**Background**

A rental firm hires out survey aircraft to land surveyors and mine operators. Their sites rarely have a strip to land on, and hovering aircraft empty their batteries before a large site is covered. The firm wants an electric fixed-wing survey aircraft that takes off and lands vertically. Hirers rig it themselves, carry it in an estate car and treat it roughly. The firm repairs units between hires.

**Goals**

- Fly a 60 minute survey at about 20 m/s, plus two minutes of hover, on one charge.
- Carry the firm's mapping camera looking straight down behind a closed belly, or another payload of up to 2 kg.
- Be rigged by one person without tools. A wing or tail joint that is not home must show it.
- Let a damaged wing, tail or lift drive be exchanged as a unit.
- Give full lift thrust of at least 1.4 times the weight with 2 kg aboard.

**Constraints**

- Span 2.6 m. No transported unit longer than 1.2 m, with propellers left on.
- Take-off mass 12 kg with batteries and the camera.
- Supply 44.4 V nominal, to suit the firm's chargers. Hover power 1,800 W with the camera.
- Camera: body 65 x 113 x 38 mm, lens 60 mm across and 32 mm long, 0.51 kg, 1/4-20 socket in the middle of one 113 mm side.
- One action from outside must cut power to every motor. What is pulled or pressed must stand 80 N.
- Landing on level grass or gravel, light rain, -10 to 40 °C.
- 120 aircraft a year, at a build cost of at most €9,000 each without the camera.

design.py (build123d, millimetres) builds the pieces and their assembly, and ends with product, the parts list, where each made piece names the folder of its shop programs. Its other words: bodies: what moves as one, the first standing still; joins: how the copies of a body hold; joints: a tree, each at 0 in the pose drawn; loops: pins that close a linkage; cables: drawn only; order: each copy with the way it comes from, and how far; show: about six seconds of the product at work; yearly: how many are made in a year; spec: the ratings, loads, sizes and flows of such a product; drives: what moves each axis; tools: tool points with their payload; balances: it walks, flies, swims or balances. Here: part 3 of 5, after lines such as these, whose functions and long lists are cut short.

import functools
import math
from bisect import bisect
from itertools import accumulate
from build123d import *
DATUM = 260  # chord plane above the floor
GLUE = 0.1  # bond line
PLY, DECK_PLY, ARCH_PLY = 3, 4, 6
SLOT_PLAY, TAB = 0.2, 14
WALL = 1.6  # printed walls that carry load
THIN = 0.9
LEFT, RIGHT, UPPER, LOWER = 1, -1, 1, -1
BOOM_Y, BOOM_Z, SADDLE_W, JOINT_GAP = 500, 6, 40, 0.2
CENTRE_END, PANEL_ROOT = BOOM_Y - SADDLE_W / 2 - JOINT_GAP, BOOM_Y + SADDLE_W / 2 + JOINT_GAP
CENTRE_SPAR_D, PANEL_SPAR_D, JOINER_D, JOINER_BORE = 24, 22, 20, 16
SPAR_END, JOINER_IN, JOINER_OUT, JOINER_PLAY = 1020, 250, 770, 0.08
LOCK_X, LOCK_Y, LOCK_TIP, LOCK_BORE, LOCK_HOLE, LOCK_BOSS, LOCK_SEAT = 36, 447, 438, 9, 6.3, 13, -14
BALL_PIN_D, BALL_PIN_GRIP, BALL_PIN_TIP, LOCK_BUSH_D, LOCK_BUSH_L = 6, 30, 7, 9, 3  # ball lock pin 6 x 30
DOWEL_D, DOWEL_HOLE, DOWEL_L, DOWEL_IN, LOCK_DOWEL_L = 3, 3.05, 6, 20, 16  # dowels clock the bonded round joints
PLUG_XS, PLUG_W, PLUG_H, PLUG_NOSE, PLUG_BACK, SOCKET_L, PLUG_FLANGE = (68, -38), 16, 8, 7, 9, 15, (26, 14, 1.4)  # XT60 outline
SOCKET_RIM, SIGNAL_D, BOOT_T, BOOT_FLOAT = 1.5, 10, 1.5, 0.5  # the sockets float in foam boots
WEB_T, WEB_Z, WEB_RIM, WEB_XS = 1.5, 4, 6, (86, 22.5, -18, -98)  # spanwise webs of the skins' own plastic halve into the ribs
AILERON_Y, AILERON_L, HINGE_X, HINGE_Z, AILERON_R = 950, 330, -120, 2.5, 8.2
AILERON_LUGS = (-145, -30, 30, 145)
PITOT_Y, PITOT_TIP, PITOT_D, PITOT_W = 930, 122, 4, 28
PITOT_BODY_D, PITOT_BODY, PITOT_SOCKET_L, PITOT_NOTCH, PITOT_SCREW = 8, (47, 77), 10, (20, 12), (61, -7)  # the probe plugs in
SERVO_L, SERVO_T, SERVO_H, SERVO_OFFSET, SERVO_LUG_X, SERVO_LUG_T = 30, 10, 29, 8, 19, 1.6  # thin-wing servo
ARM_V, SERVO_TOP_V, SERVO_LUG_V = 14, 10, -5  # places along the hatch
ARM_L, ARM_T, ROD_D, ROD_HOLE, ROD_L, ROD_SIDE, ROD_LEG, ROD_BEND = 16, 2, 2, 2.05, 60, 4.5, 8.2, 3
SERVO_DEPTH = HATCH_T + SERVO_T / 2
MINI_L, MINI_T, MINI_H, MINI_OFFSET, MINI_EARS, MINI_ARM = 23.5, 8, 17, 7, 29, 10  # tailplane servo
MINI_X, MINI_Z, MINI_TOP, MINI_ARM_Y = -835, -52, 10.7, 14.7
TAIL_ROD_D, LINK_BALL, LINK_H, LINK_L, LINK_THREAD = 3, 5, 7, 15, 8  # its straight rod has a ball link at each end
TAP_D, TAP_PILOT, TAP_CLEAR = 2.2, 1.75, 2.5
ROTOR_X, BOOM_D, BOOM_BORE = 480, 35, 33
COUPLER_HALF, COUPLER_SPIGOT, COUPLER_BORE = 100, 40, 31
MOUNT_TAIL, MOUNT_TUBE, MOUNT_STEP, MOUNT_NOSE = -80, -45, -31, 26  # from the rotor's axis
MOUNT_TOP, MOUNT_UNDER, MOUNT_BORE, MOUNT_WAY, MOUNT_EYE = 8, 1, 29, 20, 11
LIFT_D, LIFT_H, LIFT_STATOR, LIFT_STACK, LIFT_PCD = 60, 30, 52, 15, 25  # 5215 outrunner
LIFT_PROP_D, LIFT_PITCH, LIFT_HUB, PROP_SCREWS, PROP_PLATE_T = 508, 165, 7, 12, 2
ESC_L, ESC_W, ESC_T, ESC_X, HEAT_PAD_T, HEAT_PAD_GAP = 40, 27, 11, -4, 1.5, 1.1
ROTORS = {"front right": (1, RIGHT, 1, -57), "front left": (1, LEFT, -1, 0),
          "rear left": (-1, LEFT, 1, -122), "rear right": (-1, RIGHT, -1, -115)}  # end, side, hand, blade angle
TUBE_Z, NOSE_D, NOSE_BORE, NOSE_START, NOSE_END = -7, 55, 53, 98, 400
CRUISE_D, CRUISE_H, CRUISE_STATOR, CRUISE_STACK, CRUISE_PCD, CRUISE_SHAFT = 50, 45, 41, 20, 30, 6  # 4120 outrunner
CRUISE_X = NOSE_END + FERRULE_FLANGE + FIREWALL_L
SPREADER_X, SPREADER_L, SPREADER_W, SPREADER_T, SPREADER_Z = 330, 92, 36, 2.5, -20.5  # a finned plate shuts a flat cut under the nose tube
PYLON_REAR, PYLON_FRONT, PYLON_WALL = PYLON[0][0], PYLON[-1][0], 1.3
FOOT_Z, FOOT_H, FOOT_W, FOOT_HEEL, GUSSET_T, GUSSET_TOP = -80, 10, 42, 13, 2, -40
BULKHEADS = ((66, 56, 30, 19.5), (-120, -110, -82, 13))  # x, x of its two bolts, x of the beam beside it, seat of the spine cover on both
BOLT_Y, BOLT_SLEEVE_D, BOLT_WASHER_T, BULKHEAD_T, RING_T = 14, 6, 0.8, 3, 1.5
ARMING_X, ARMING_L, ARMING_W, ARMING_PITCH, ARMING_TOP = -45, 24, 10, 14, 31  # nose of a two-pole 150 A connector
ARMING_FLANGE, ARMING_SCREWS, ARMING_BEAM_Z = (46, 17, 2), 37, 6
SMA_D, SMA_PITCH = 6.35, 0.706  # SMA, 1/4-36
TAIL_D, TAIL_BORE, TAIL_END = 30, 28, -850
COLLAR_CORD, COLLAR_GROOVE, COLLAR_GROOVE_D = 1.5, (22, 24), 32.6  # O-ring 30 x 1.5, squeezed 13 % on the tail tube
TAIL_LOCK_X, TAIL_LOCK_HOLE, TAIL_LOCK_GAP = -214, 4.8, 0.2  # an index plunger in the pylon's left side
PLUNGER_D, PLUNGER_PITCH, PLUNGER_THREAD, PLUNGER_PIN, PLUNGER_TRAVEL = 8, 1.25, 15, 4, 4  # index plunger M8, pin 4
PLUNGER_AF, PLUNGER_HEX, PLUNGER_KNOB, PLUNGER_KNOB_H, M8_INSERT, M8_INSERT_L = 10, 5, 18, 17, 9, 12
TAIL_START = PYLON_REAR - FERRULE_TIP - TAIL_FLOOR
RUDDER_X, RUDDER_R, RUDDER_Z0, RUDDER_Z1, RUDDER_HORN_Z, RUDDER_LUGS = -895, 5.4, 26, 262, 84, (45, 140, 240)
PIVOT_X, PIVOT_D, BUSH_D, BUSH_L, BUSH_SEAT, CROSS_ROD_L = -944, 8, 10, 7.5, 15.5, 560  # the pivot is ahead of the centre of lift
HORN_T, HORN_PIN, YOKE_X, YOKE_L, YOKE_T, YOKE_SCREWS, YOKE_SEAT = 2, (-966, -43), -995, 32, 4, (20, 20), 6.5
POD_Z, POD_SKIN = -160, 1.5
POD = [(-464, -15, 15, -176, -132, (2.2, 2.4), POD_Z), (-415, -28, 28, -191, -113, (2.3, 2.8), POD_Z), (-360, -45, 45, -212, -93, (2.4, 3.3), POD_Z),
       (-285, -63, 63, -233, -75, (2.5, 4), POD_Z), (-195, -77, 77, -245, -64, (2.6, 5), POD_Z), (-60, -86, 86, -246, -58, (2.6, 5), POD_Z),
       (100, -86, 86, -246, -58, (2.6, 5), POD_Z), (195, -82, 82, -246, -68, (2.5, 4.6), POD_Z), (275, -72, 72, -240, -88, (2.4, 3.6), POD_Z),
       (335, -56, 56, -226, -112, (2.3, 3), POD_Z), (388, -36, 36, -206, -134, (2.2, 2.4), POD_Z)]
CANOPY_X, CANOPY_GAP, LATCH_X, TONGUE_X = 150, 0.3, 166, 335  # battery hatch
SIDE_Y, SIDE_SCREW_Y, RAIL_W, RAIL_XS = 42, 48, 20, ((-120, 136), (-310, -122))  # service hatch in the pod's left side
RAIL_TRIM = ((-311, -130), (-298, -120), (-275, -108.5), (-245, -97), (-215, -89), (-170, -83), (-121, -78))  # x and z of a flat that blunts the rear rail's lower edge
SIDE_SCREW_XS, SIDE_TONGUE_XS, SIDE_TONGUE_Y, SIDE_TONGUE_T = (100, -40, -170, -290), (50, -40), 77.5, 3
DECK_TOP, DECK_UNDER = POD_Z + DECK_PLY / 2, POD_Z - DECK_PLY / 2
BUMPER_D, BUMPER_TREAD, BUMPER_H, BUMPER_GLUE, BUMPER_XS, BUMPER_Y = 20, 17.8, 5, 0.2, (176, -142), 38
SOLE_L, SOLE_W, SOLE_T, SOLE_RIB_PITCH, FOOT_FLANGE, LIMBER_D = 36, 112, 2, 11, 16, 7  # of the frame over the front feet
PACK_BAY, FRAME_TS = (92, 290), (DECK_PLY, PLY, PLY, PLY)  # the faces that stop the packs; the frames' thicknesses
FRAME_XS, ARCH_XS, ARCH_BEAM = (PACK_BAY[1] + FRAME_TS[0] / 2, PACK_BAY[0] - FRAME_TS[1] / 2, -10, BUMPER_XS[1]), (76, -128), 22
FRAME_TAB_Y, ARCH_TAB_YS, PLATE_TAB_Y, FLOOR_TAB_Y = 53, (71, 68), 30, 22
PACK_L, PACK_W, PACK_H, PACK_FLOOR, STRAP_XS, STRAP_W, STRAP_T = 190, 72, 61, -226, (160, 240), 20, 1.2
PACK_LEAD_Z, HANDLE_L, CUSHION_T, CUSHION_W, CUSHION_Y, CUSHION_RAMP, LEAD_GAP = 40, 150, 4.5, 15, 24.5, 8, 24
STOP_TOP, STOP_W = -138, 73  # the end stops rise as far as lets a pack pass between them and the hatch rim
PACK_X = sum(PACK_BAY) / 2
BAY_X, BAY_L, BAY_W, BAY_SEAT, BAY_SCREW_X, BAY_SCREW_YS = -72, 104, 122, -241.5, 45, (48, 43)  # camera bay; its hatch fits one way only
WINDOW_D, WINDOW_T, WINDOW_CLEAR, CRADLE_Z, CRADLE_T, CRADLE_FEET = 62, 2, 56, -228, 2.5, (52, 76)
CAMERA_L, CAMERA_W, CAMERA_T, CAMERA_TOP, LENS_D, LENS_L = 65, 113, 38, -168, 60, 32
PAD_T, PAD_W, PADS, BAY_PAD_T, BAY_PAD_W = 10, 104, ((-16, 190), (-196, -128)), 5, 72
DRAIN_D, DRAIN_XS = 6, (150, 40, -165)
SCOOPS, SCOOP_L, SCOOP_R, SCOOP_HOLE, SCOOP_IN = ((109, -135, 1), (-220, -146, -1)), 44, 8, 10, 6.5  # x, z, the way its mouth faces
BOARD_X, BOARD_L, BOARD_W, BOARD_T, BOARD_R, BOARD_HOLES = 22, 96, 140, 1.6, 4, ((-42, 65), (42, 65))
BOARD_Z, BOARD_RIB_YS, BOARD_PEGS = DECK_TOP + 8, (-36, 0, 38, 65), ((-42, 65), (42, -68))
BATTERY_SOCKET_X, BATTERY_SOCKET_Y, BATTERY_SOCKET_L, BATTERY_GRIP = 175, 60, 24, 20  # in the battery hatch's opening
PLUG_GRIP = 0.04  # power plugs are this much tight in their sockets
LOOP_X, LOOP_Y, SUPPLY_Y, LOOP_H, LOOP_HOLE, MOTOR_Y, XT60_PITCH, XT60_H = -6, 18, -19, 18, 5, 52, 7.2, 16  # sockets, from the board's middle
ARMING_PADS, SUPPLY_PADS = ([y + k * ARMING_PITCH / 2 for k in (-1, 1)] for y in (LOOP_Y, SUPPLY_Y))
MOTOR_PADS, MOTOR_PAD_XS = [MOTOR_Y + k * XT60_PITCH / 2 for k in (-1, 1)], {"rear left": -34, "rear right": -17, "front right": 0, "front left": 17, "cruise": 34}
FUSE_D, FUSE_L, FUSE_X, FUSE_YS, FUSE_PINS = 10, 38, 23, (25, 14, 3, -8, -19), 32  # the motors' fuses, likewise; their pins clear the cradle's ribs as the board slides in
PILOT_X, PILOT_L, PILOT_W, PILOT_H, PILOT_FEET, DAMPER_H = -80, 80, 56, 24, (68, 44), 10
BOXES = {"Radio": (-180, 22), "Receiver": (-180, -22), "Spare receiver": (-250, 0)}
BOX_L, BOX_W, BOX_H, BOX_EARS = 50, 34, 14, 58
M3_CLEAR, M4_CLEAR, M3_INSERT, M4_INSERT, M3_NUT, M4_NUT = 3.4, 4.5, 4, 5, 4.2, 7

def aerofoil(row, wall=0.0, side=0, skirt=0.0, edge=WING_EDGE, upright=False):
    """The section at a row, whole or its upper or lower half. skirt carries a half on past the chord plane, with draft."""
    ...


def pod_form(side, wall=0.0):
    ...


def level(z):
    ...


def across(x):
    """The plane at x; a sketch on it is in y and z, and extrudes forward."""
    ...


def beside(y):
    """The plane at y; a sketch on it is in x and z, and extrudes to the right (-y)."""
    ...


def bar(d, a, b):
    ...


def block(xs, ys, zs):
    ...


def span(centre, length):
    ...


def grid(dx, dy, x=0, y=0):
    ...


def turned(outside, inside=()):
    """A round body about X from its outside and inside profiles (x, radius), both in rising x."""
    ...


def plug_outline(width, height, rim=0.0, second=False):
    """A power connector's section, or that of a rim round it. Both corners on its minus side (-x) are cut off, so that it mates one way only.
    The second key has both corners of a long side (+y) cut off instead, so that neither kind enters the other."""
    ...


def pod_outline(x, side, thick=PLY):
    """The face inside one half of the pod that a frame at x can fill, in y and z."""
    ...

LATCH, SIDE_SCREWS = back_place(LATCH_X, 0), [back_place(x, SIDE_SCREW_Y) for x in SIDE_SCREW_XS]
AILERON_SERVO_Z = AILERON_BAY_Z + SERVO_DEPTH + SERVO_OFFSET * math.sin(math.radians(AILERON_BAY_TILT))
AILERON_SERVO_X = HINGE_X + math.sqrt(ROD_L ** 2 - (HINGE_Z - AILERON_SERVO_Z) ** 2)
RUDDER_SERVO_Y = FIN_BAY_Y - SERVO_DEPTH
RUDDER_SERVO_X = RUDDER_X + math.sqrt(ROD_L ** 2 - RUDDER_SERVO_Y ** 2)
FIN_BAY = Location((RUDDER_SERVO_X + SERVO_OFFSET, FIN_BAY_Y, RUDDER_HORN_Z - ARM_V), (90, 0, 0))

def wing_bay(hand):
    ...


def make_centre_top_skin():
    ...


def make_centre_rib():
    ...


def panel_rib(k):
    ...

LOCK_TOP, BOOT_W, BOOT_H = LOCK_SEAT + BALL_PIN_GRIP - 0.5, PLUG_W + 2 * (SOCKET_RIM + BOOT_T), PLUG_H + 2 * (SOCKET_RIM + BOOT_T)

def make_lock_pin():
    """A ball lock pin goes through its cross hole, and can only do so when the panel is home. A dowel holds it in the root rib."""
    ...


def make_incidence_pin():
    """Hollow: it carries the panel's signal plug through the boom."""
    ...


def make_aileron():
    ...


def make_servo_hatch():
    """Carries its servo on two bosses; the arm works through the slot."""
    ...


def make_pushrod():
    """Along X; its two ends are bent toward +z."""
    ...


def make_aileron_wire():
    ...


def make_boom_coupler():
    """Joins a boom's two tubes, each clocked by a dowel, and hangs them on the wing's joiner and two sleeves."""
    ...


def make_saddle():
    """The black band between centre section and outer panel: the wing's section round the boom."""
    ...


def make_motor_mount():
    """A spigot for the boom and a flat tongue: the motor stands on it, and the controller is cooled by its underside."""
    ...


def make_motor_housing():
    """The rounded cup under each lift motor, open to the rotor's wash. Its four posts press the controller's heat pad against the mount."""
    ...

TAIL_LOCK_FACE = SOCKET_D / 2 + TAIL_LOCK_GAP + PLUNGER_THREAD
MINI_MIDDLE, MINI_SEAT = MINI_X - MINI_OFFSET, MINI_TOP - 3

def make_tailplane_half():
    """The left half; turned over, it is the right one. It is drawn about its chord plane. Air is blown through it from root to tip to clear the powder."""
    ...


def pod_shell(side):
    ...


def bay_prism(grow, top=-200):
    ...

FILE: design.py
def rail(k):
    """Bonded under the edge of the pod's back; the side hatch lies on its outer half and is screwed to its two bosses."""
    with BuildPart() as piece:
        add(pod_form(UPPER, POD_SKIN + GLUE))
        add(block(RAIL_XS[k], span(SIDE_Y, RAIL_W), (DECK_TOP, 0)), mode=Mode.INTERSECT)
        add(Pos(0, 0, -1) * pod_form(UPPER, POD_SKIN + GLUE + WALL), mode=Mode.SUBTRACT)
        with BuildSketch(beside(SIDE_Y)):
            Polygon(*RAIL_TRIM, (RAIL_TRIM[-1][0], DECK_TOP), (RAIL_TRIM[0][0], DECK_TOP), align=None)
        extrude(amount=RAIL_W, both=True, mode=Mode.SUBTRACT)
        for place in SIDE_SCREWS[2 * k:2 * k + 2]:
            add(place * bar(8, (0, 0, -8), (0, 0, -POD_SKIN - 1)))
            add(place * bar(M3_INSERT, (0, 0, -10), (0, 0, 5)), mode=Mode.SUBTRACT)
    return piece.part


def make_front_rail():
    return rail(0)


def make_rear_rail():
    return rail(1)


def side_tongue(x):
    """Bonded into the side hatch; it drops into a slot in the deck."""
    with BuildPart() as piece:
        add(pod_form(UPPER, POD_SKIN + GLUE))
        add(block(span(x, TAB), (SIDE_TONGUE_Y - SIDE_TONGUE_T / 2, 100), (DECK_TOP + 0.5, DECK_TOP + 14)), mode=Mode.INTERSECT)
        with BuildSketch(level(DECK_TOP + 1)):
            with Locations((x, SIDE_TONGUE_Y)):
                Rectangle(TAB, SIDE_TONGUE_T)
        extrude(amount=-DECK_PLY - 3)
        chamfer(piece.edges().group_by(Axis.Z)[0], 0.8)
    return piece.part


def make_front_tongue():
    return side_tongue(SIDE_TONGUE_XS[0])


def make_rear_tongue():
    return side_tongue(SIDE_TONGUE_XS[1])


def make_battery_hatch():
    with BuildPart() as piece:
        add(pod_shell(UPPER))
        add(block((-500, CANOPY_X + CANOPY_GAP), (-100, 100), (-200, 0)), mode=Mode.SUBTRACT)
        add(LATCH * bar(M4_CLEAR, (0, 0, -5), (0, 0, 5)), mode=Mode.SUBTRACT)
    return piece.part


def make_hatch_rim():
    """Bonded to the pod's back and the deck; the battery hatch lies on its front half and is screwed to its boss."""
    with BuildPart() as piece:
        add(pod_form(UPPER, POD_SKIN + GLUE))
        add(block((CANOPY_X - 12, CANOPY_X + 8), (-100, 100), (DECK_TOP + GLUE, 0)) + block((CANOPY_X, LATCH_X + 6), (-7, 7), (-100, 0)), mode=Mode.INTERSECT)
        add(Pos(0, 0, -1) * pod_form(UPPER, POD_SKIN + GLUE + WALL), mode=Mode.SUBTRACT)
        add(LATCH * bar(10, (0, 0, -9.5), (0, 0, -POD_SKIN - 1)))
        add(LATCH * bar(M4_INSERT, (0, 0, -15), (0, 0, 5)), mode=Mode.SUBTRACT)
    return piece.part


def make_hatch_tongue():
    """Bonded into the hatch's nose; it hooks aft under the deck's front bar."""
    with BuildPart() as piece:
        add(pod_form(UPPER, POD_SKIN + GLUE))
        add(block((TONGUE_X + 6, TONGUE_X + 20), (-12, 12), (DECK_TOP + 3, 0)), mode=Mode.INTERSECT)
        with BuildSketch(beside(0)):
            Polygon((TONGUE_X + 6.8, DECK_TOP + 6), (TONGUE_X + 6.8, DECK_UNDER - 0.5), (TONGUE_X + 2, DECK_UNDER - 0.5), (TONGUE_X, DECK_UNDER - 1.5), (TONGUE_X, DECK_UNDER - 4.5),
                    (TONGUE_X + 12, DECK_UNDER - 4.5), (TONGUE_X + 12, DECK_TOP + 6), align=None)
        extrude(amount=10, both=True)
    return piece.part


BAY_SCREWS = [(BAY_X + way * BAY_SCREW_X, k * y) for way, y in zip((1, -1), BAY_SCREW_YS) for k in (-1, 1)]


def make_camera_frame():
    """A ledge round the belly opening, with the bosses for the hatch's four thumb screws."""
    with BuildPart() as piece:
        add(bay_prism(7, BAY_SEAT + 14))
        add(pod_form(LOWER, POD_SKIN + GLUE + 2), mode=Mode.SUBTRACT)
        with BuildSketch(level(-260)):
            with Locations((BAY_X, 0)):
                RectangleRounded(BAY_L - 24, BAY_W - 4, 4)
        extrude(amount=50, mode=Mode.SUBTRACT)
        for x, y in BAY_SCREWS:
            add(bar(9, (x, y, -260), (x, y, BAY_SEAT + 7)))
            add(bar(M3_INSERT, (x, y, -260), (x, y, BAY_SEAT + 7)), mode=Mode.SUBTRACT)
        add(pod_form(LOWER, POD_SKIN + GLUE), mode=Mode.INTERSECT)
    return piece.part


CAMERA_FOOT, CAMERA_SCREW_Z, BELLY_Z = BAY_X - CAMERA_L / 2, CAMERA_TOP - CAMERA_T / 2, POD[5][3]
BAY_HEAD, WINDOW_Z, CAMERA_DAMPERS = BELLY_Z - 0.4, BELLY_Z + 1.2, grid(*CRADLE_FEET, BAY_X)


def make_camera_hatch():
    """The belly hatch, with a glass window. The camera's cradle stands on it on four dampers, and all come out together."""
    with BuildPart() as piece:
        add(pod_shell(LOWER))
        add(bay_prism(-0.3), mode=Mode.INTERSECT)
        add(bar(WINDOW_D + 2 * WALL + 0.4, (BAY_X, 0, WINDOW_Z), (BAY_X, 0, WINDOW_Z + WINDOW_T + 1)))
        add(bar(WINDOW_D + 0.4, (BAY_X, 0, WINDOW_Z), (BAY_X, 0, CRADLE_Z)), mode=Mode.SUBTRACT)
        add(bar(WINDOW_CLEAR, (BAY_X, 0, -260), (BAY_X, 0, CRADLE_Z)), mode=Mode.SUBTRACT)
        for x, y in CAMERA_DAMPERS:
            add(bar(10, (x, y, WINDOW_Z), (x, y, CRADLE_Z - DAMPER_H)))
            add(bar(M3_INSERT, (x, y, CRADLE_Z - DAMPER_H - 5.5), (x, y, CRADLE_Z)), mode=Mode.SUBTRACT)
        for x, y in BAY_SCREWS:
            add(bar(10, (x, y, BAY_HEAD), (x, y, BAY_HEAD + 2.1)))
            add(bar(M3_CLEAR, (x, y, -260), (x, y, BAY_SEAT)), mode=Mode.SUBTRACT)
    return piece.part


def make_camera_cradle():
    """Holds the camera by its tripod socket, and its lens in a collar."""
    with BuildPart() as piece:
        with BuildSketch(level(CRADLE_Z)):
            with Locations((BAY_X, 0)):
                RectangleRounded(CRADLE_FEET[0] + 10, CRADLE_FEET[1] + 10, 5)
                RectangleRounded(CAMERA_L + 8, 50, 2)
        extrude(amount=CRADLE_T)
        add(bar(LENS_D + 0.6 + 2 * WALL, (BAY_X, 0, CRADLE_Z), (BAY_X, 0, CRADLE_Z + 14)))
        add(block((CAMERA_FOOT - 4, CAMERA_FOOT), (-23, 23), (CRADLE_Z, CAMERA_SCREW_Z + 12)))
        for k in (-1, 1):
            add(block((CAMERA_FOOT - 1, CAMERA_FOOT + 14), (k * 20, k * 23), (CRADLE_Z, CAMERA_TOP - CAMERA_T)))  # the body lies on these
        add(bar(LENS_D + 0.6, (BAY_X, 0, CRADLE_Z), (BAY_X, 0, CAMERA_TOP)), mode=Mode.SUBTRACT)
        add(bar(6.6, (CAMERA_FOOT - 5, 0, CAMERA_SCREW_Z), (CAMERA_FOOT, 0, CAMERA_SCREW_Z)), mode=Mode.SUBTRACT)  # 1/4-20 tripod screw
        with Locations(*[(x, y, CRADLE_Z + CRADLE_T) for x, y in CAMERA_DAMPERS]):
            Hole(M3_CLEAR / 2, CRADLE_T)
    return piece.part


def make_scoop():
    """A blister over an air hole; its mouth faces +x. Its spigot is shut at the end and slotted across, so that rain is turned along the pod's wall."""
    with BuildPart() as piece:
        with BuildSketch():
            with BuildLine():
                Polyline((-SCOOP_L * 0.7, 0), (SCOOP_L * 0.3, 0), (SCOOP_L * 0.3, SCOOP_R))
                TangentArc((SCOOP_L * 0.3, SCOOP_R), (-SCOOP_L * 0.7, 1.5), tangent=(-1, 0))
                Line((-SCOOP_L * 0.7, 1.5), (-SCOOP_L * 0.7, 0))
            make_face()
        revolve(axis=Axis.X, revolution_arc=180)
        add(turned([(-SCOOP_HOLE, 4), (0, SCOOP_R - 1.5), (SCOOP_L * 0.3, SCOOP_R - 1.1)]) & block((-50, 50), (-20, 20), (THIN, 20)), mode=Mode.SUBTRACT)
        add(bar(SCOOP_HOLE - 0.3, (0, 0, -SCOOP_IN - 1), (0, 0, 0)))
        add(bar(SCOOP_HOLE - 2.3, (0, 0, -SCOOP_IN), (0, 0, 2)), mode=Mode.SUBTRACT)
        add(block((-2.8, 2.8), (-10, 10), (-SCOOP_IN, -POD_SKIN - 0.8)), mode=Mode.SUBTRACT)
    return piece.part


def pad(k):
    with BuildPart() as piece:
        with BuildSketch():
            RectangleRounded(PADS[k][1] - PADS[k][0], PAD_W, 14)
            with Locations(*[(x - sum(PADS[k]) / 2, 0) for x in DRAIN_XS if PADS[k][0] < x < PADS[k][1]]):
                Circle(PAD_T / 2, mode=Mode.SUBTRACT)
        extrude(amount=PAD_T)
    return piece.part


def make_front_pad():
    return pad(0)


def make_rear_pad():
    return pad(1)


def make_bay_pad():
    """The narrow waist between the two pads, on the camera hatch; it guards the window."""
    with BuildPart() as piece:
        with BuildSketch():
            RectangleRounded(BAY_L - 2, BAY_PAD_W, 3)
            Circle(WINDOW_CLEAR / 2 + 1, mode=Mode.SUBTRACT)
        extrude(amount=BAY_PAD_T)
    return piece.part


def tab_slots(xs, y, thick=PLY):
    with BuildSketch() as slots:
        with Locations(*[(x, k * y) for x in xs for k in (-1, 1)]):
            Rectangle(thick + SLOT_PLAY, TAB + SLOT_PLAY)
    return slots.sketch


BOX_SCREWS = [(x + k * BOX_EARS / 2, y) for x, y in BOXES.values() for k in (-1, 1)]


def make_deck():
    """The pod's floor on the seam: belly and back are bonded to its edge, and the frames key into it."""
    outline = pod_form(UPPER, POD_SKIN + GLUE).intersect(Face.make_rect(1200, 400, level(DECK_TOP))).faces()[0]
    with BuildPart() as piece:
        with BuildSketch():
            add(Pos(0, 0, -DECK_TOP) * outline)
            for x, thick in zip(FRAME_XS, FRAME_TS):
                add(tab_slots([x], FRAME_TAB_Y, thick), mode=Mode.SUBTRACT)
            for x, y in zip(ARCH_XS, ARCH_TAB_YS):
                add(tab_slots([x], y, ARCH_PLY), mode=Mode.SUBTRACT)
            for x, y, length, width in ((PACK_X, 0, PACK_BAY[1] - PACK_BAY[0] + 2 * PLY + SLOT_PLAY, PACK_W + 8), (TONGUE_X - 22, 0, 40, 56), (TONGUE_X + 18.3, 0, 24, 30), (BOARD_X + 8, 0, 64, 116),
                                        (PACK_X + 31, 0, 76, 112), (FRAME_XS[0] + 8, 0, 48, PACK_W + 8),
                                        (PILOT_X, 0, 52, 56), (PILOT_X + 6, 55, 76, 30), (PILOT_X + 6, -55, 76, 30), (-330, 0, 76, 56), (-404, 0, 52, 26)):
                with Locations((x, y)):
                    RectangleRounded(length, width, 3 if x == PACK_X or x > TONGUE_X else 10, mode=Mode.SUBTRACT)
            with Locations(*[(BOARD_X + x, y) for x, y in BOARD_PEGS]):
                Circle(2.1, mode=Mode.SUBTRACT)
            with Locations(*[(BATTERY_SOCKET_X - BATTERY_SOCKET_L / 2, h * BATTERY_SOCKET_Y) for h in (LEFT, RIGHT)]):
                Rectangle(TAB + SLOT_PLAY, DECK_PLY + SLOT_PLAY, mode=Mode.SUBTRACT)
            with Locations(*grid(*PILOT_FEET, PILOT_X)):
                Circle(M3_CLEAR / 2, mode=Mode.SUBTRACT)
            with Locations(*BOX_SCREWS):
                Circle((M3_NUT + GLUE) / 2, mode=Mode.SUBTRACT)
            with Locations(*[(x, SIDE_TONGUE_Y) for x in SIDE_TONGUE_XS]):
                Rectangle(TAB + 2, SIDE_TONGUE_T + 0.6, mode=Mode.SUBTRACT)
        extrude(amount=DECK_PLY, dir=(0, 0, 1))
    return piece.part


def frame(k):
    """A frame under the deck, drawn in y and z. The first two carry the batteries' floor and rise through the deck to stop both packs;
    the lower pack's leads drop into the nose frame's gap. The last stands over the rear feet."""
    outline = pod_outline(FRAME_XS[k], LOWER, FRAME_TS[k])
    with BuildPart() as piece:
        with BuildSketch():
            add(outline)
            with Locations((0, DECK_UNDER + 20)):
                Rectangle(300, 40, mode=Mode.SUBTRACT)
            with Locations(*[(s * FRAME_TAB_Y, DECK_UNDER) for s in (-1, 1)]):
                Rectangle(TAB, 2 * DECK_PLY)
            if k < 2:
                with Locations((0, DECK_UNDER)):
                    RectangleRounded(STOP_W, 2 * (STOP_TOP - DECK_UNDER), 3)
                with Locations(*[(s * FLOOR_TAB_Y, PACK_FLOOR - DECK_PLY / 2) for s in (-1, 1)]):
                    Rectangle(TAB + SLOT_PLAY, DECK_PLY + SLOT_PLAY, mode=Mode.SUBTRACT)
            z, width, height = ((DECK_UNDER + 10, LEAD_GAP, 104), (-185, 30, 62), (-203, 116, 56))[min(k, 2)]
            with Locations((0, z)):
                RectangleRounded(width, height, min(16, width / 2 - 1), mode=Mode.SUBTRACT)
        extrude(amount=FRAME_TS[k], dir=(0, 0, 1))
    return piece.part


def make_nose_frame():
    return frame(0)


def make_battery_frame():
    return frame(1)


def make_middle_frame():
    return frame(2)


def make_rear_frame():
    return frame(3)


def make_foot_frame():
    """Stands over the front feet and leads a landing's push into the battery floor and the deck. Its ribbed sole backs the belly all round each foot,
    and runs up both sides as a flange."""
    x, top = BUMPER_XS[0], PACK_FLOOR - DECK_PLY
    limber = [(end, 0, BELLY_Z + POD_SKIN) for end in span(x, SOLE_L + 2)]  # water runs aft through it to the drain
    with BuildPart() as hollow:
        add(pod_form(LOWER, POD_SKIN + GLUE + SOLE_T))
        add(bar(LIMBER_D + 2 * PLY, *limber), mode=Mode.SUBTRACT)
        for y in (h * BUMPER_Y + k * SOLE_RIB_PITCH for h in (LEFT, RIGHT) for k in (-1, 0, 1)):
            with BuildSketch(beside(y)):
                with Locations((x, top - 2.5)):
                    Polygon((0, 0), (-SOLE_L, -14), (SOLE_L, -14), align=None)
            extrude(amount=WALL / 2, both=True, mode=Mode.SUBTRACT)
    with BuildPart() as piece:
        add(block(span(x, SOLE_L), span(0, SOLE_W), (-DATUM, top)))
        add(block(span(x, FOOT_FLANGE), span(0, 200), (-DATUM, DECK_UNDER)))
        add(hollow.part, mode=Mode.SUBTRACT)
        with BuildSketch(across(x)):
            with Locations((0, DECK_UNDER)):
                Rectangle(200, 100, align=(Align.CENTER, Align.MAX))
                RectangleRounded(PACK_W + 8, 2 * (DECK_UNDER - top), 1.5, mode=Mode.SUBTRACT)
            with Locations(*[(s * FLOOR_TAB_Y, top) for s in (-1, 1)]):
                Rectangle(TAB, 2 * DECK_PLY - 1)
            with Locations(*[(s * (PACK_W / 2 + 24), DECK_UNDER - 30) for s in (-1, 1)]):
                SlotOverall(44, 16, 90, mode=Mode.SUBTRACT)
        extrude(amount=PLY / 2, both=True)
        add(pod_form(LOWER, POD_SKIN + GLUE), mode=Mode.INTERSECT)
        add(bar(LIMBER_D, *limber), mode=Mode.SUBTRACT)
    return piece.part


PLATE_UNDER = FOOT_Z - DECK_PLY


def arch(k):
    """An arch over the deck, drawn in y and z; the pylon's plate lies on it."""
    outline, y = pod_outline(ARCH_XS[k], UPPER, ARCH_PLY), ARCH_TAB_YS[k]
    with BuildPart() as piece:
        with BuildSketch():
            add(outline)
            with Locations((0, DECK_TOP - 20), (0, PLATE_UNDER + 20)):
                Rectangle(300, 40, mode=Mode.SUBTRACT)
            with Locations(*[(s * y, DECK_TOP) for s in (-1, 1)], *[(s * PLATE_TAB_Y, PLATE_UNDER) for s in (-1, 1)]):
                Rectangle(TAB, 2 * DECK_PLY)
            with Locations((0, DECK_TOP - 10)):
                RectangleRounded(2 * y - TAB - 2, 2 * (PLATE_UNDER - ARCH_BEAM - DECK_TOP + 10), 36, mode=Mode.SUBTRACT)
        extrude(amount=ARCH_PLY, dir=(0, 0, 1))
    return piece.part


def make_front_arch():
    return arch(0)


def make_rear_arch():
    return arch(1)


BOLTS = [(x, k * BOLT_Y) for _, x, _, _ in BULKHEADS for k in (-1, 1)]


def make_pylon_plate():
    with BuildPart() as piece:
        with BuildSketch():
            with Locations((sum(ARCH_XS) / 2, 0)):
                RectangleRounded(ARCH_XS[0] - ARCH_XS[1] + 22, 2 * PLATE_TAB_Y + 26, 8)
                RectangleRounded(136, 52, 12, mode=Mode.SUBTRACT)
            add(tab_slots(ARCH_XS, PLATE_TAB_Y, ARCH_PLY), mode=Mode.SUBTRACT)
            with Locations(*BOLTS):
                Circle((M4_NUT + GLUE) / 2, mode=Mode.SUBTRACT)
        extrude(amount=DECK_PLY)
    return piece.part


def make_battery_floor():
    clear = PACK_BAY[1] - PACK_BAY[0]
    with BuildPart() as piece:
        with BuildSketch():
            Rectangle(clear, PACK_W + 4)
            with Locations(*grid(clear, 2 * FLOOR_TAB_Y)):
                Rectangle(2 * PLY, TAB)
            with Locations(*[(x - PACK_X, k * (PACK_W / 2 + 2)) for x in STRAP_XS for k in (-1, 1)]):
                Rectangle(STRAP_W + 2, 4, mode=Mode.SUBTRACT)
            add(tab_slots([BUMPER_XS[0] - PACK_X], FLOOR_TAB_Y), mode=Mode.SUBTRACT)
        extrude(amount=DECK_PLY)
    return piece.part


def make_pack_cushion():
    """Two on each battery frame, drawn in x and z: the ramp leads a pack in, and the foam takes up the length and the swelling of both."""
    height = STOP_TOP - PACK_FLOOR
    with BuildPart() as piece:
        with BuildSketch():
            Polygon((0, 0), (CUSHION_T, 0), (CUSHION_T, height - CUSHION_RAMP), (1.5, height), (0, height), align=None)
        extrude(amount=CUSHION_W)
    return piece.part


HEAVY_W, HEAVY_H = ARMING_L + 2 * SOCKET_RIM, ARMING_W + 2 * SOCKET_RIM  # outside of a 150 A socket
BATTERY_SOCKET_Z = DECK_TOP + WALL + HEAVY_W / 2


def make_socket_holder():
    """Stands on the deck beside the packs and backs a battery socket, which its pocket takes only with plus on top; drawn about the socket's mouth."""
    back = -BATTERY_SOCKET_L - GLUE
    with BuildPart() as piece:
        add(block((back - 2, -2), span(0, HEAVY_H + 2 * WALL + 0.2), span(0, HEAVY_W + 2 * WALL)))
        add(block(span(-BATTERY_SOCKET_L / 2, TAB), span(0, DECK_PLY), (0, DECK_UNDER - BATTERY_SOCKET_Z)))
        with BuildSketch(across(0)):
            add(plug_outline(ARMING_L, ARMING_W, SOCKET_RIM + GLUE), rotation=90)
        extrude(amount=back, mode=Mode.SUBTRACT)
        with BuildSketch(across(0)):
            RectangleRounded(ARMING_W - 2, ARMING_L - 1, 3)
        extrude(amount=back - 3, mode=Mode.SUBTRACT)
    return piece.part


def make_board_cradle():
    """The power board's right edge goes under its lip, and two screws under the side hatch hold the left. The board comes out through that hatch."""
    height, edge = BOARD_Z - DECK_TOP, BOARD_W / 2 + 0.3
    with BuildPart() as piece:
        with BuildSketch():
            Rectangle(BOARD_L + 0.6 + 2 * WALL, 2 * edge + 2 * WALL)
            with Locations((0, 5)):
                Rectangle(BOARD_L - 3, BOARD_W + 3, mode=Mode.SUBTRACT)
            with Locations(*[(0, y) for y in BOARD_RIB_YS]):
                Rectangle(BOARD_L, WALL)
            with Locations(*BOARD_HOLES):
                Circle(4.6)
        extrude(amount=height + BOARD_T + 0.3 + WALL)
        add(block(span(0, BOARD_L + 0.6), (-edge, 100), (height, height + BOARD_T + 0.3)), mode=Mode.SUBTRACT)
        add(block((-100, 100), (3 - edge, 100), (height + BOARD_T, 30)), mode=Mode.SUBTRACT)
        with Locations(*[(x, y, height) for x, y in BOARD_HOLES]):
            Hole(M3_INSERT / 2, 6)
        for x, y in BOARD_PEGS:
            add(bar(4, (x, y, 0), (x, y, 1 - DECK_PLY)))
    return piece.part


def make_power_board():
    with BuildPart() as piece:
        with BuildSketch():
            RectangleRounded(BOARD_L, BOARD_W, BOARD_R)
            with Locations(*BOARD_HOLES):
                Circle(1.6, mode=Mode.SUBTRACT)
            with Locations(*[(LOOP_X, y) for y in (*ARMING_PADS, *SUPPLY_PADS)]):
                Circle(LOOP_HOLE / 2, mode=Mode.SUBTRACT)
            with Locations(*[(x, y) for x in MOTOR_PAD_XS.values() for y in MOTOR_PADS]):
                Circle(2.25, mode=Mode.SUBTRACT)
            with Locations(*[(x, y) for x in span(FUSE_X, FUSE_PINS) for y in FUSE_YS]):
                Circle(1, mode=Mode.SUBTRACT)
        extrude(amount=BOARD_T)
    return piece.part


# ---------------------------------------------------------------- bought units

def tube(d, bore, length):
    """A roll-wrapped carbon tube along X from 0, bought cut to length."""
    return turned([(0, d / 2), (length, d / 2)], [(0, bore / 2), (length, bore / 2)])


def drilled_tube(d, bore, length, inset):
    """Bought with two dowel holes in line in its lower wall."""
    with BuildPart() as unit:
        add(tube(d, bore, length))
        for x in (inset, length - inset):
            add(bar(DOWEL_HOLE, (x, 0, 0), (x, 0, -d)), mode=Mode.SUBTRACT)
    return unit.part


def make_tail_tube():
    """Bought with the plunger's hole opposite its dowel holes."""
    with BuildPart() as unit:
        add(drilled_tube(TAIL_D, TAIL_BORE, TAIL_START - TAIL_END, 2 * DOWEL_IN))
        add(bar(TAIL_LOCK_HOLE, (TAIL_LOCK_X - TAIL_END, 0, 0), (TAIL_LOCK_X - TAIL_END, 0, TAIL_D)), mode=Mode.SUBTRACT)
    return unit.part


def make_nose_tube():
    with BuildPart() as unit:
        add(tube(NOSE_D, NOSE_BORE, NOSE_END - NOSE_START))
        add(block(span(SPREADER_X - NOSE_START, SPREADER_L + 0.4), (-30, 30), (SPREADER_Z, -30)), mode=Mode.SUBTRACT)
    return unit.part


def make_wing_joiner():
    """Bought ground to size, with a lead-in on the end that is rigged."""
    r, length = (JOINER_D - JOINER_PLAY) / 2, JOINER_OUT - JOINER_IN
    return turned([(0, r - 1), (2, r), (length, r)], [(0, JOINER_BORE / 2), (length, JOINER_BORE / 2)])


def motor_base(d, h, stator, pcd, shaft):
    with BuildPart() as base:
        with BuildSketch():
            Circle(0.43 * d)
            with PolarLocations(0.43 * d, 4, 45):
                Circle(0.14 * d, mode=Mode.SUBTRACT)
        extrude(amount=4)
        with BuildSketch():
            Circle(0.2 * stator)
        extrude(amount=h - 4)  # bearing tube
        with PolarLocations(pcd / 2, 4):
            Cylinder(1.5, 8, mode=Mode.SUBTRACT)
        Cylinder(shaft / 2 + 1, 3 * h, mode=Mode.SUBTRACT)
        for z in bearing_levels(h):
            add(bar(shaft + 7, (0, 0, z), (0, 0, z + 4)), mode=Mode.SUBTRACT)
    return base.part


def bearing_levels(h):
    return 0, h - 8


def motor_bearing(shaft):
    with BuildPart() as bearing:
        with BuildSketch():
            Circle(shaft / 2 + 3.5)
            Circle(shaft / 2 + 0.02, mode=Mode.SUBTRACT)
        extrude(amount=4)
    return bearing.part


def motor_windings(h, stator, stack):
    with BuildPart() as coils:
        with Locations((0, 0, h / 2 + 0.5)):
            Cylinder(stator / 2, stack)
            Cylinder(stator / 2 - 1.5, stack + 6)
            Cylinder(0.2 * stator, h, mode=Mode.SUBTRACT)
            with PolarLocations(0.42 * stator, 12):
                Box(0.26 * stator, 1.8, h, mode=Mode.SUBTRACT)
    return coils.part


def motor_bell(d, h, stator, shaft, stud, stud_d):
    with BuildPart() as bell:
        with BuildSketch(level(5)):
            Circle(d / 2)
        extrude(amount=h - 6)
        chamfer(bell.edges().sort_by(Axis.Z)[-1], 2.5)
        add(bar(stator + 0.6, (0, 0, 0), (0, 0, h - 3.7)), mode=Mode.SUBTRACT)
        with BuildSketch(level(h - 4)):
            with PolarLocations(0.34 * stator, 6, 30):
                RectangleRounded(0.24 * stator, 0.22 * stator, 2)
        extrude(amount=4, mode=Mode.SUBTRACT)
        add(bar(18, (0, 0, h - 2), (0, 0, h)))
        add(bar(shaft, (0, 0, 0.5), (0, 0, h)))
        add(bar(stud_d, (0, 0, h), (0, 0, h + stud)))
    return bell.part


def make_lift_bell():
    with BuildPart() as bell:
        add(motor_bell(LIFT_D, LIFT_H, LIFT_STATOR, 6, 5, 4))
        with Locations((0, 0, LIFT_H)):
            with PolarLocations(PROP_SCREWS / 2, 2):
                Hole(1.5, 3.6)
    return bell.part


def propeller(diameter, pitch, hub, widest, hand, bore, screws=0):
    """Two twisted blades along X, standing on z = 0; hand 1 turns anticlockwise."""
    sections = []
    for r, chord, thick, most in ((0.04, 0.5, 0.12, 4), (0.11, 0.58, 0.1, 13), (0.2, 0.84, 0.07, 30), (0.33, 1, 0.05, 45), (0.5, 0.94, 0.045, 45),
                                  (0.68, 0.78, 0.04, 45), (0.84, 0.57, 0.04, 45), (0.95, 0.36, 0.045, 45), (1, 0.14, 0.08, 45)):
        r, chord = r * diameter / 2, chord * widest
        angle = min(math.degrees(math.atan(pitch / (2 * math.pi * r))), most)
        outline = aerofoil((0, 0.42 * chord, -0.58 * chord, thick * chord, 0.6 * thick * chord), edge=0.2)
        sections.append(Pos(r, 0, hub / 2) * Rot(angle, 0, 0) * Rot(0, 0, 90) * outline)
    blade = Solid.make_loft(sections)
    with BuildPart() as piece:
        with BuildSketch():
            Circle(0.3 * widest + 3)
        extrude(amount=hub)
        with PolarLocations(0, 2):
            add(blade if hand > 0 else blade.mirror(Plane.XZ))
        Cylinder(bore / 2 + 0.03, 3 * hub, mode=Mode.SUBTRACT)
        if screws:
            with PolarLocations(screws / 2, 2):
                Cylinder(1.6, 3 * hub, mode=Mode.SUBTRACT)
    return piece.part


def make_propeller_plate():
    with BuildPart() as piece:
        with BuildSketch():
            Circle(11)
            with PolarLocations(PROP_SCREWS / 2, 2):
                Circle(1.6, mode=Mode.SUBTRACT)
        extrude(amount=PROP_PLATE_T)
    return piece.part


def make_spinner_nut():
    return turned([(0, 12), (6, 11.5), (14, 8.5), (20, 4), (22, 0.5)], [(0, CRUISE_SHAFT / 2), (13, CRUISE_SHAFT / 2), (13, 0), (22, 0)])


def case(length, width, height, r=2, holes=(), ear=0.0):
    """A boxed unit standing on z = 0: with M3 holes tapped from below, or with plain holes in a flange."""
    with BuildPart() as unit:
        with BuildSketch():
            RectangleRounded(length, width, r)
        extrude(amount=height)
        chamfer(unit.edges().group_by(Axis.Z)[-1], r / 3)
        if ear:
            with BuildSketch():
                RectangleRounded(length + 2 * ear, width, r)
            extrude(amount=2)
        if holes:
            with Locations(*holes):
                Cylinder(M3_CLEAR / 2 if ear else 1.5, 10, mode=Mode.SUBTRACT)
    return unit.part


def make_wing_servo():
    """Lies flat. Its shaft is the Y axis; the arm's middle plane is y = 0."""
    top = SERVO_TOP_V - ARM_V
    with BuildPart() as unit:
        with BuildSketch(beside(top)):
            with Locations((SERVO_OFFSET, 0)):
                RectangleRounded(SERVO_L, SERVO_T, 1.5)
        extrude(amount=SERVO_H)
        with BuildSketch():
            with Locations((SERVO_OFFSET, SERVO_LUG_V - ARM_V)):
                SlotCenterToCenter(2 * SERVO_LUG_X, 6)
                with GridLocations(2 * SERVO_LUG_X, 1, 2, 1):
                    Circle(TAP_CLEAR / 2, mode=Mode.SUBTRACT)
        extrude(amount=SERVO_LUG_T / 2, both=True)
        add(bar(5.06, (0, top - 6, 0), (0, top, 0)), mode=Mode.SUBTRACT)
    return unit.part


def servo_arm(length, top):
    """The output shaft along Y with its splined arm, which points down."""
    with BuildPart() as unit:
        with BuildSketch(beside(0)):
            Circle(3.6)
            Polygon((-3.2, 0), (-2.4, -length), (2.4, -length), (3.2, 0), align=None)
            with Locations((0, -length)):
                Circle(2.6)
                Circle(ROD_HOLE / 2, mode=Mode.SUBTRACT)
        extrude(amount=ARM_T / 2, both=True)
        add(bar(5, (0, top - 5.9, 0), (0, 0, 0)))
        add(bar(7, (0, top + 0.1, 0), (0, 0, 0)))
        add(bar(4, (0, 0, 0), (0, ARM_T / 2 + 0.8, 0)))
    return unit.part


def make_tail_servo():
    """Stands across the keel, on the Y axis like the wing servo."""
    top = MINI_TOP - MINI_ARM_Y
    with BuildPart() as unit:
        with BuildSketch(beside(top)):
            with Locations((-MINI_OFFSET, 0)):
                RectangleRounded(MINI_L, MINI_T, 1)
        extrude(amount=MINI_H)
        with BuildSketch(beside(MINI_SEAT - MINI_ARM_Y)):
            with Locations((-MINI_OFFSET, 0)):
                SlotCenterToCenter(MINI_EARS, 5)
                with GridLocations(MINI_EARS, 1, 2, 1):
                    Circle(TAP_CLEAR / 2, mode=Mode.SUBTRACT)
        extrude(amount=-1.2)
        add(bar(5.06, (0, top - 6, 0), (0, top, 0)), mode=Mode.SUBTRACT)
    return unit.part


def plug_body(width, height, z0, z1, pocket=0.0, rim=0.0, second=False):
    """A keyed power connector along Z; a socket has a rim, and a pocket at its upper end."""
    with BuildPart() as unit:
        with BuildSketch(level(z0)):
            add(plug_outline(width, height, rim, second))
        extrude(amount=z1 - z0)
        if pocket:
            with BuildSketch(level(z1)):
                add(plug_outline(width, height, 0, second))
            extrude(amount=-pocket, mode=Mode.SUBTRACT)
    return unit.part


def make_motor_fuse():
    """A cartridge along X; its two feet stand on the board, over the holes for its pins."""
    z = FUSE_D / 2 + 0.5
    with BuildPart() as unit:
        add(bar(FUSE_D - 0.8, (-FUSE_L / 2, 0, z), (FUSE_L / 2, 0, z)))
        for end in (-1, 1):
            add(bar(FUSE_D, (end * FUSE_L / 2, 0, z), (end * (FUSE_L / 2 - 10), 0, z)))
            add(block(span(end * FUSE_PINS / 2, 4), span(0, 6), (0, z)))
    return unit.part


def make_boom_plug():
    with BuildPart() as unit:
        add(plug_body(PLUG_W, PLUG_H, -PLUG_NOSE, PLUG_BACK))
        with BuildSketch():
            RectangleRounded(*PLUG_FLANGE[:2], 2)
        extrude(amount=PLUG_FLANGE[2])
    return unit.part


def make_socket_boot():
    """Soft foam round a boom socket: the socket follows its plug, and carries none of the boom's load."""
    with BuildPart() as unit:
        with BuildSketch():
            RectangleRounded(BOOT_W, BOOT_H, 3 + BOOT_T)
            add(plug_outline(PLUG_W, PLUG_H, SOCKET_RIM), mode=Mode.SUBTRACT)
        extrude(amount=-SOCKET_L)
    return unit.part


def make_lock_shank():
    """The ball lock pin's shoulder stands on z = 0, and its shank points down."""
    r, end = BALL_PIN_D / 2, -BALL_PIN_GRIP - BALL_PIN_TIP
    with BuildPart() as unit:
        add(upright([(end, 0.7 * r), (end + 0.3 * r, r), (0, r), (0, 5), (2, 5), (2, r), (8.5, r)]))
        with Locations(*[(k * 2.4, 0, -BALL_PIN_GRIP - 1.1) for k in (-1, 1)]):
            Sphere(1.1)
    return unit.part


def make_lock_handle():
    with BuildPart() as unit:
        add(bar(18, (0, 0, 2), (0, 0, 15)))
        fillet(unit.edges().filter_by(GeomType.CIRCLE), 1.5)
        add(bar(BALL_PIN_D, (0, 0, 2), (0, 0, 8.5)), mode=Mode.SUBTRACT)
        add(bar(BALL_PIN_D + 0.3, (0, 0, 10.3), (0, 0, 15)), mode=Mode.SUBTRACT)
    return unit.part


def make_lock_button():
    with BuildPart() as unit:
        add(bar(BALL_PIN_D, (0, 0, 13), (0, 0, 18.5)))
        fillet(unit.edges().sort_by(Axis.Z)[-1], 0.6)
    return unit.part


def make_plunger_body():
    """The hexagon's underside lies on z = 0, and the thread points down."""
    with BuildPart() as unit:
        Cylinder(PLUNGER_D / 2, PLUNGER_THREAD, align=(Align.CENTER, Align.CENTER, Align.MAX))
        chamfer(unit.edges().group_by(Axis.Z)[0], 0.6 * PLUNGER_PITCH)
        with BuildSketch():
            RegularPolygon(PLUNGER_AF / 2, 6, major_radius=False)
        extrude(amount=PLUNGER_HEX)
        Cylinder(PLUNGER_PIN / 2 + 0.03, 4 * PLUNGER_THREAD, mode=Mode.SUBTRACT)
    return unit.part


def make_plunger_pin():
    """The sprung pin with its knob, drawn out."""
    low, r, tip = PLUNGER_HEX + 0.3, PLUNGER_KNOB / 2, -PLUNGER_THREAD - PLUNGER_TRAVEL
    with BuildPart() as unit:
        add(bar(PLUNGER_PIN, (0, 0, tip), (0, 0, low + 1)))
        chamfer(unit.edges().group_by(Axis.Z)[0], 0.08 * PLUNGER_PIN)
        with BuildSketch(Plane.XZ):
            with BuildLine():
                neck = Spline((0.62 * r, low), (0.94 * r, low + 0.55 * PLUNGER_KNOB_H), tangents=((-0.1, 1), (1, 0.9)))
                rim = ThreePointArc(neck @ 1, (r, low + 0.65 * PLUNGER_KNOB_H), (0.93 * r, low + 0.76 * PLUNGER_KNOB_H))
                crown = Spline(rim @ 1, (0, low + PLUNGER_KNOB_H), tangents=((-0.6, 0.5), (-1, 0)))
                Polyline(crown @ 1, (0, low), neck @ 0)
            make_face()
        revolve(axis=Axis.Z)
    return unit.part


def make_collar_ring():
    with BuildPart() as unit:
        Torus((TAIL_D + COLLAR_CORD) / 2, COLLAR_CORD / 2)
    return unit.part


def make_ball_link():
    """The eye lies on z = 0, and its tapped shank along X."""
    with BuildPart() as unit:
        Cylinder(LINK_BALL / 2 + 1.5, 3)
        add(turned([(3, 1.5), (6, 2.5), (LINK_L, 2.5)]))
        Sphere(LINK_BALL / 2 + 0.01, mode=Mode.SUBTRACT)
        add(bar(TAIL_ROD_D, (LINK_L - LINK_THREAD, 0, 0), (LINK_L, 0, 0)), mode=Mode.SUBTRACT)
    return unit.part

def make_link_ball():
    with BuildPart() as unit:
        Sphere(LINK_BALL / 2)
        Cylinder(1.7, LINK_H)
        Cylinder(ROD_HOLE / 2, LINK_H, mode=Mode.SUBTRACT)
    return unit.part


def make_pack():
    """Its lifting handle lies in a channel of its top."""
    with BuildPart() as unit:
        add(case(PACK_L, PACK_W, PACK_H, 4))
        add(block(span(0, HANDLE_L), span(0, STRAP_W), (PACK_H - 2, PACK_H)), mode=Mode.SUBTRACT)
    return unit.part


def make_pack_handle():
    with BuildPart() as unit:
        add(block(span(0, HANDLE_L), span(0, STRAP_W), (PACK_H - 2, PACK_H - 0.2)))
        add(block(span(0, HANDLE_L - 30), span(0, STRAP_W), (PACK_H - 2, PACK_H - 1.2)), mode=Mode.SUBTRACT)
    return unit.part


def make_bumper():
    """Hangs from z = 0 by its adhesive."""
    with BuildPart() as unit:
        with Locations((0, 0, -(BUMPER_H + BUMPER_GLUE) / 2)):
            Cone(BUMPER_TREAD / 2, BUMPER_D / 2, BUMPER_H - BUMPER_GLUE)
        fillet(unit.edges().group_by(Axis.Z)[0], 1.5)
    return unit.part


def make_bumper_adhesive():
    with BuildPart() as unit:
        with Locations((0, 0, -BUMPER_GLUE / 2)):
            Cylinder(BUMPER_D / 2 - 0.2, BUMPER_GLUE)
    return unit.part


def make_arming_socket():
    """Its mouth lies on z = 0, with the flange under it."""
    with BuildPart() as unit:
        add(plug_body(ARMING_L, ARMING_W, -16, 0, 8, SOCKET_RIM))
        with BuildSketch():
            RectangleRounded(*ARMING_FLANGE[:2], 5.5)
            add(plug_outline(ARMING_L, ARMING_W), mode=Mode.SUBTRACT)
            with GridLocations(ARMING_SCREWS, 1, 2, 1):
                Circle(M3_CLEAR / 2, mode=Mode.SUBTRACT)
        extrude(amount=-ARMING_FLANGE[2])
    return unit.part


def make_arming_plug():
    with BuildPart() as unit:
        add(plug_body(ARMING_L + PLUG_GRIP, ARMING_W + PLUG_GRIP, -8, 2))
        with BuildSketch(beside(0)):
            with Locations((0, 6)):
                RectangleRounded(ARMING_L + 3, 11, 4)
        extrude(amount=ARMING_W / 2 + 1.5, both=True)
    return unit.part


def make_camera():
    with BuildPart() as unit:
        with BuildSketch():
            RectangleRounded(CAMERA_L, CAMERA_W, 8)
        extrude(amount=-CAMERA_T)
        add(bar(LENS_D, (0, 0, 0), (0, 0, -CAMERA_T - LENS_L)))
        add(bar(LENS_D - 14, (0, 0, -CAMERA_T - LENS_L), (0, 0, -CAMERA_T - LENS_L + 2)), mode=Mode.SUBTRACT)
        add(bar(6.35, (-CAMERA_L / 2, 0, -CAMERA_T / 2), (-CAMERA_L / 2 + 6.5, 0, -CAMERA_T / 2)), mode=Mode.SUBTRACT)  # 1/4-20 tripod socket
    return unit.part


def make_strap():
    with BuildPart() as unit:
        with BuildSketch(across(0)):
            RectangleRounded(PACK_W + 2 * STRAP_T, 2 * PACK_H + DECK_PLY + 2 * STRAP_T, STRAP_T)
            Rectangle(PACK_W, 2 * PACK_H + DECK_PLY, mode=Mode.SUBTRACT)
        extrude(amount=STRAP_W / 2, both=True)
    return unit.part


def make_pitot():
    """The probe, with its pressure sensor in the thick part and a plug on its tail."""
    (back, front), r = PITOT_BODY, PITOT_BODY_D / 2
    with BuildPart() as unit:
        add(turned([(back - 5, 2.25), (back, 2.25), (back, r), (front, r), (front + 5, PITOT_D / 2), (PITOT_TIP - 3, PITOT_D / 2), (PITOT_TIP, 0.9)]))
        add(bar(3, (PITOT_SCREW[0], 0, -r), (PITOT_SCREW[0], 0, 0)), mode=Mode.SUBTRACT)  # M3
    return unit.part


def make_pitot_socket():
    back, rear, r = PITOT_BODY[0], PITOT_BODY[0] - PITOT_SOCKET_L, PITOT_BODY_D / 2 - 0.5
    return turned([(rear, r), (back, r)], [(rear, 0), (back - 5.5, 0), (back - 5.5, 2.28), (back, 2.28)])


def upright(outside, inside=()):
    """A round bought part along Z, from profiles in z and radius."""
    with BuildPart() as unit:
        add(turned(outside, inside).rotate(Axis.Y, -90))
    return unit.part


def ring(d, bore, z0, z1):
    return upright([(z0, d / 2), (z1, d / 2)], [(z0, bore / 2), (z1, bore / 2)])


def aerial(outside):
    """Screws onto an SMA socket."""
    return upright(outside, [(0, SMA_D / 2), (6.5, SMA_D / 2), (6.5, 0), (outside[-1][0], 0)])


def screw(d, length, head):
    """The head's profile stands on z = 0, and the shank points down."""
    with BuildPart() as unit:
        add(upright([(-length, 0.38 * d), (-length + 0.12 * d, d / 2), *head]))
        if head[-1][1] < 1.3 * d:
            with BuildSketch(level(head[-1][0])):
                RegularPolygon(0.33 * d, 6, major_radius=False)
            extrude(amount=-0.35 * d, mode=Mode.SUBTRACT)
    return unit.part


def cap_screw(d, length):
    r = {2: 1.9, 3: 2.75, 4: 3.5}[d]
    return screw(d, length, [(0, d / 2), (0, r), (0.9 * d, r), (d, r - 0.1 * d)])


def button_screw(length):
    return screw(3, length, [(0, 1.5), (0, 2.85), (0.3, 2.85), (1.1, 2.2), (1.65, 1.3)])


def sunk_screw(length):
    return screw(3, length, [(-1.86, 1.5), (0, 3.36)])


def tapping_screw(length):
    return screw(TAP_D, length, [(0, TAP_D / 2), (0, 2.1), (1, 2.1), (1.8, 1.4)])


def thumb_screw(d, length):
    """DIN 653, the flat form."""
    return screw(d, length, [(0, d / 2), (0, 2 * d), (0.85 * d - 0.4, 2 * d), (0.85 * d, 2 * d - 0.4)])


def hexagon(flats, height, bore):
    with BuildPart() as unit:
        with BuildSketch():
            RegularPolygon(flats / 2, 6, major_radius=False)
            Circle(bore / 2, mode=Mode.SUBTRACT)
        extrude(amount=height)
    return unit.part


def bonding_nut(d, barrel, flange, height):
    """Its barrel stands in a hole of the plywood, its flange under it."""
    return upright([(-1, flange / 2), (0, flange / 2), (0, barrel / 2), (height, barrel / 2)], [(-1, d / 2), (height, d / 2)])


def pin(d, length):
    return upright([(0, 0.4 * d), (0.1 * d, d / 2), (length - 0.1 * d, d / 2), (length, 0.4 * d)])


def make_damper():
    """A silicone bobbin with an M3 stud above and a tapped hole below."""
    return upright([(0, 5), (DAMPER_H, 5), (DAMPER_H, 1.5), (DAMPER_H + 4, 1.5)], [(0, 1.5), (5, 1.5), (5, 0), (DAMPER_H + 4, 0)])


# ---------------------------------------------------------------- places

HANDS = LEFT, RIGHT


def at(x=0.0, y=0.0, z=0.0, turn=(0, 0, 0)):
    return Location((x, y, z + DATUM), turn)


def world(point):
    x, y, z = point
    return [x, y, z + DATUM]


def facing(point, way):
    """Puts a piece's z axis along way."""
    return at() * Plane(point, z_dir=way).location


def spanwise(x, y, z, hand=LEFT):
    """Puts a piece's x axis outboard."""
    return at(x, hand * y, z, (0, 0, 90 * hand))


def rib_place(y):
    return at(0, y + PLY / 2, 0, (90, 0, 0))


def frame_place(x, thick=PLY):
    return at() * across(x - thick / 2).location


def web_place(x, hand):
    return at() * Plane((x - hand * WEB_T / 2, 0, 0), (0, hand, 0), (hand, 0, 0)).location


def link_place(ball, other):
    way = (other - ball).normalized()
    return at() * Plane(ball, way, Vector(0, 1, 0) - way * way.Y).location


def mount_place(end, side):
    return at(end * ROTOR_X, side * BOOM_Y, BOOM_Z, (0, 0, 90 - 90 * end))


def rotor_place(end, side, angle, z=0.0):
    return at(end * ROTOR_X, side * BOOM_Y, BOOM_Z + MOUNT_TOP + z, (0, 0, angle))


def cruise_place(z=0.0, angle=0):
    return at(CRUISE_X + z, 0, TUBE_Z, (angle, 90, 0))


def servo_place(bay, flipped=False):
    """The wing servo's shaft on its hatch."""
    return at() * bay * Location(((1 if flipped else -1) * SERVO_OFFSET, ARM_V, SERVO_DEPTH), (0, 180 * flipped, 0))


def rod_place(a, b, way):
    """A bent pushrod from pin a to pin b, its ends pointing along way."""
    a, b, way = Vector(a), Vector(b), Vector(way)
    return at() * Plane(a - way * ROD_SIDE, x_dir=(b - a) - way * (b - a).dot(way), z_dir=way).location


MOUNTS = [mount_place(end, side) for end, side, _, _ in ROTORS.values()]
BAYS = [wing_bay(LEFT), wing_bay(RIGHT), FIN_BAY]
SHAFTS = [(AILERON_SERVO_X, h * AILERON_Y, AILERON_SERVO_Z) for h in HANDS] + [(RUDDER_SERVO_X, RUDDER_SERVO_Y, RUDDER_HORN_Z), (MINI_X, MINI_ARM_Y, MINI_Z)]
HINGES = [(HINGE_X, h * AILERON_Y, HINGE_Z) for h in HANDS] + [(RUDDER_X, 0, RUDDER_HORN_Z), (PIVOT_X, 0, TUBE_Z)]
ARM_PINS = [Vector(p) + Vector(d) for p, d in zip(SHAFTS, ((0, 0, -ARM_L), (0, 0, -ARM_L), (0, ARM_L, 0), (0, 0, MINI_ARM)))]
HORN_PINS = [Vector(p) + Vector(d) for p, d in zip(HINGES, ((0, 0, -ARM_L), (0, 0, -ARM_L), (0, ARM_L, 0)))] + [Vector(HORN_PIN[0], 0, HORN_PIN[1])]
ROD_WAYS = [Vector(0, -1, 0), Vector(0, 1, 0), Vector(0, 0, -1)]
HINGE_LINES = [(Vector(0, 1, 0), AILERON_LUGS)] * 2 + [(Vector(0, 0, 1), [z - RUDDER_HORN_Z for z in RUDDER_LUGS])]  # direction, and the lugs' places from the horn
TAIL_JOINT, TAIL_LOCK = at(PYLON_REAR, 0, TUBE_Z, (0, 0, 180)), at(TAIL_LOCK_X, TAIL_LOCK_FACE, TUBE_Z, (-90, 0, 0))
BOOM_TUBE_L = ROTOR_X + MOUNT_TUBE - COUPLER_HALF
PLUG_PLACES = [(x, h) for h in HANDS for x in PLUG_XS]
BOARD_TOP, PLUG_OUT = BOARD_Z + BOARD_T, 9  # a mated plug stands this far out of its socket
LOOP_SOCKET, SUPPLY_SOCKET = (at(BOARD_X + LOOP_X, y, BOARD_TOP + LOOP_H, (0, 0, 90)) for y in (LOOP_Y, SUPPLY_Y))
MOTOR_SOCKETS = [at(BOARD_X + x, MOTOR_Y, BOARD_TOP + XT60_H, (0, 0, -90)) for x in MOTOR_PAD_XS.values()]
BATTERY_SOCKETS = [at() * Plane((BATTERY_SOCKET_X, h * BATTERY_SOCKET_Y, BATTERY_SOCKET_Z), (0, 0, 1), (1, 0, 0)).location for h in HANDS]
WING_LOCKS, SPREADER = [at(LOCK_X, h * LOCK_Y, LOCK_SEAT, (180, 0, 0)) for h in HANDS], at(SPREADER_X, 0, TUBE_Z + SPREADER_Z)
FEET = [at(x, h * BUMPER_Y, BUMPER_H - DATUM) for x in BUMPER_XS for h in HANDS]
CUSHIONS = [at() * Plane((x, k * CUSHION_Y + way * CUSHION_W / 2, PACK_FLOOR), (way, 0, 0), (0, -way, 0)).location
            for x, way in zip(PACK_BAY[::-1], (-1, 1)) for k in (-1, 1)]

if __name__ == "__main__":
    centre_top, centre_rib, hatch, frame_pieces = make_centre_top_skin(), make_centre_rib(), make_servo_hatch(), [frame(k) for k in range(4)]
    panel_ribs, aileron, saddle, coupler = [panel_rib(k) for k in range(6)], make_aileron(), make_saddle(), make_boom_coupler()
    mount, housing, half, scoop = make_motor_mount(), make_motor_housing(), make_tailplane_half(), make_scoop()
    lock_pin, incidence_pin, aileron_wire, pushrod = make_lock_pin(), make_incidence_pin(), make_aileron_wire(), make_pushrod()
    lift_base, lift_coils = motor_base(LIFT_D, LIFT_H, LIFT_STATOR, LIFT_PCD, 6), motor_windings(LIFT_H, LIFT_STATOR, LIFT_STACK)
    lift_bell, bearing, prop_plate, lift_esc = make_lift_bell(), motor_bearing(6), make_propeller_plate(), case(ESC_L, ESC_W, ESC_T)
    lift_props = {hand: propeller(LIFT_PROP_D, LIFT_PITCH, LIFT_HUB, 46, hand, 4, PROP_SCREWS) for hand in (1, -1)}
    boom_tube, panel_spar = drilled_tube(BOOM_D, BOOM_BORE, BOOM_TUBE_L, DOWEL_IN), tube(PANEL_SPAR_D, JOINER_D, SPAR_END - PANEL_ROOT)
    joiner, wing_servo, wing_arm = make_wing_joiner(), make_wing_servo(), servo_arm(ARM_L, SERVO_TOP_V - ARM_V)
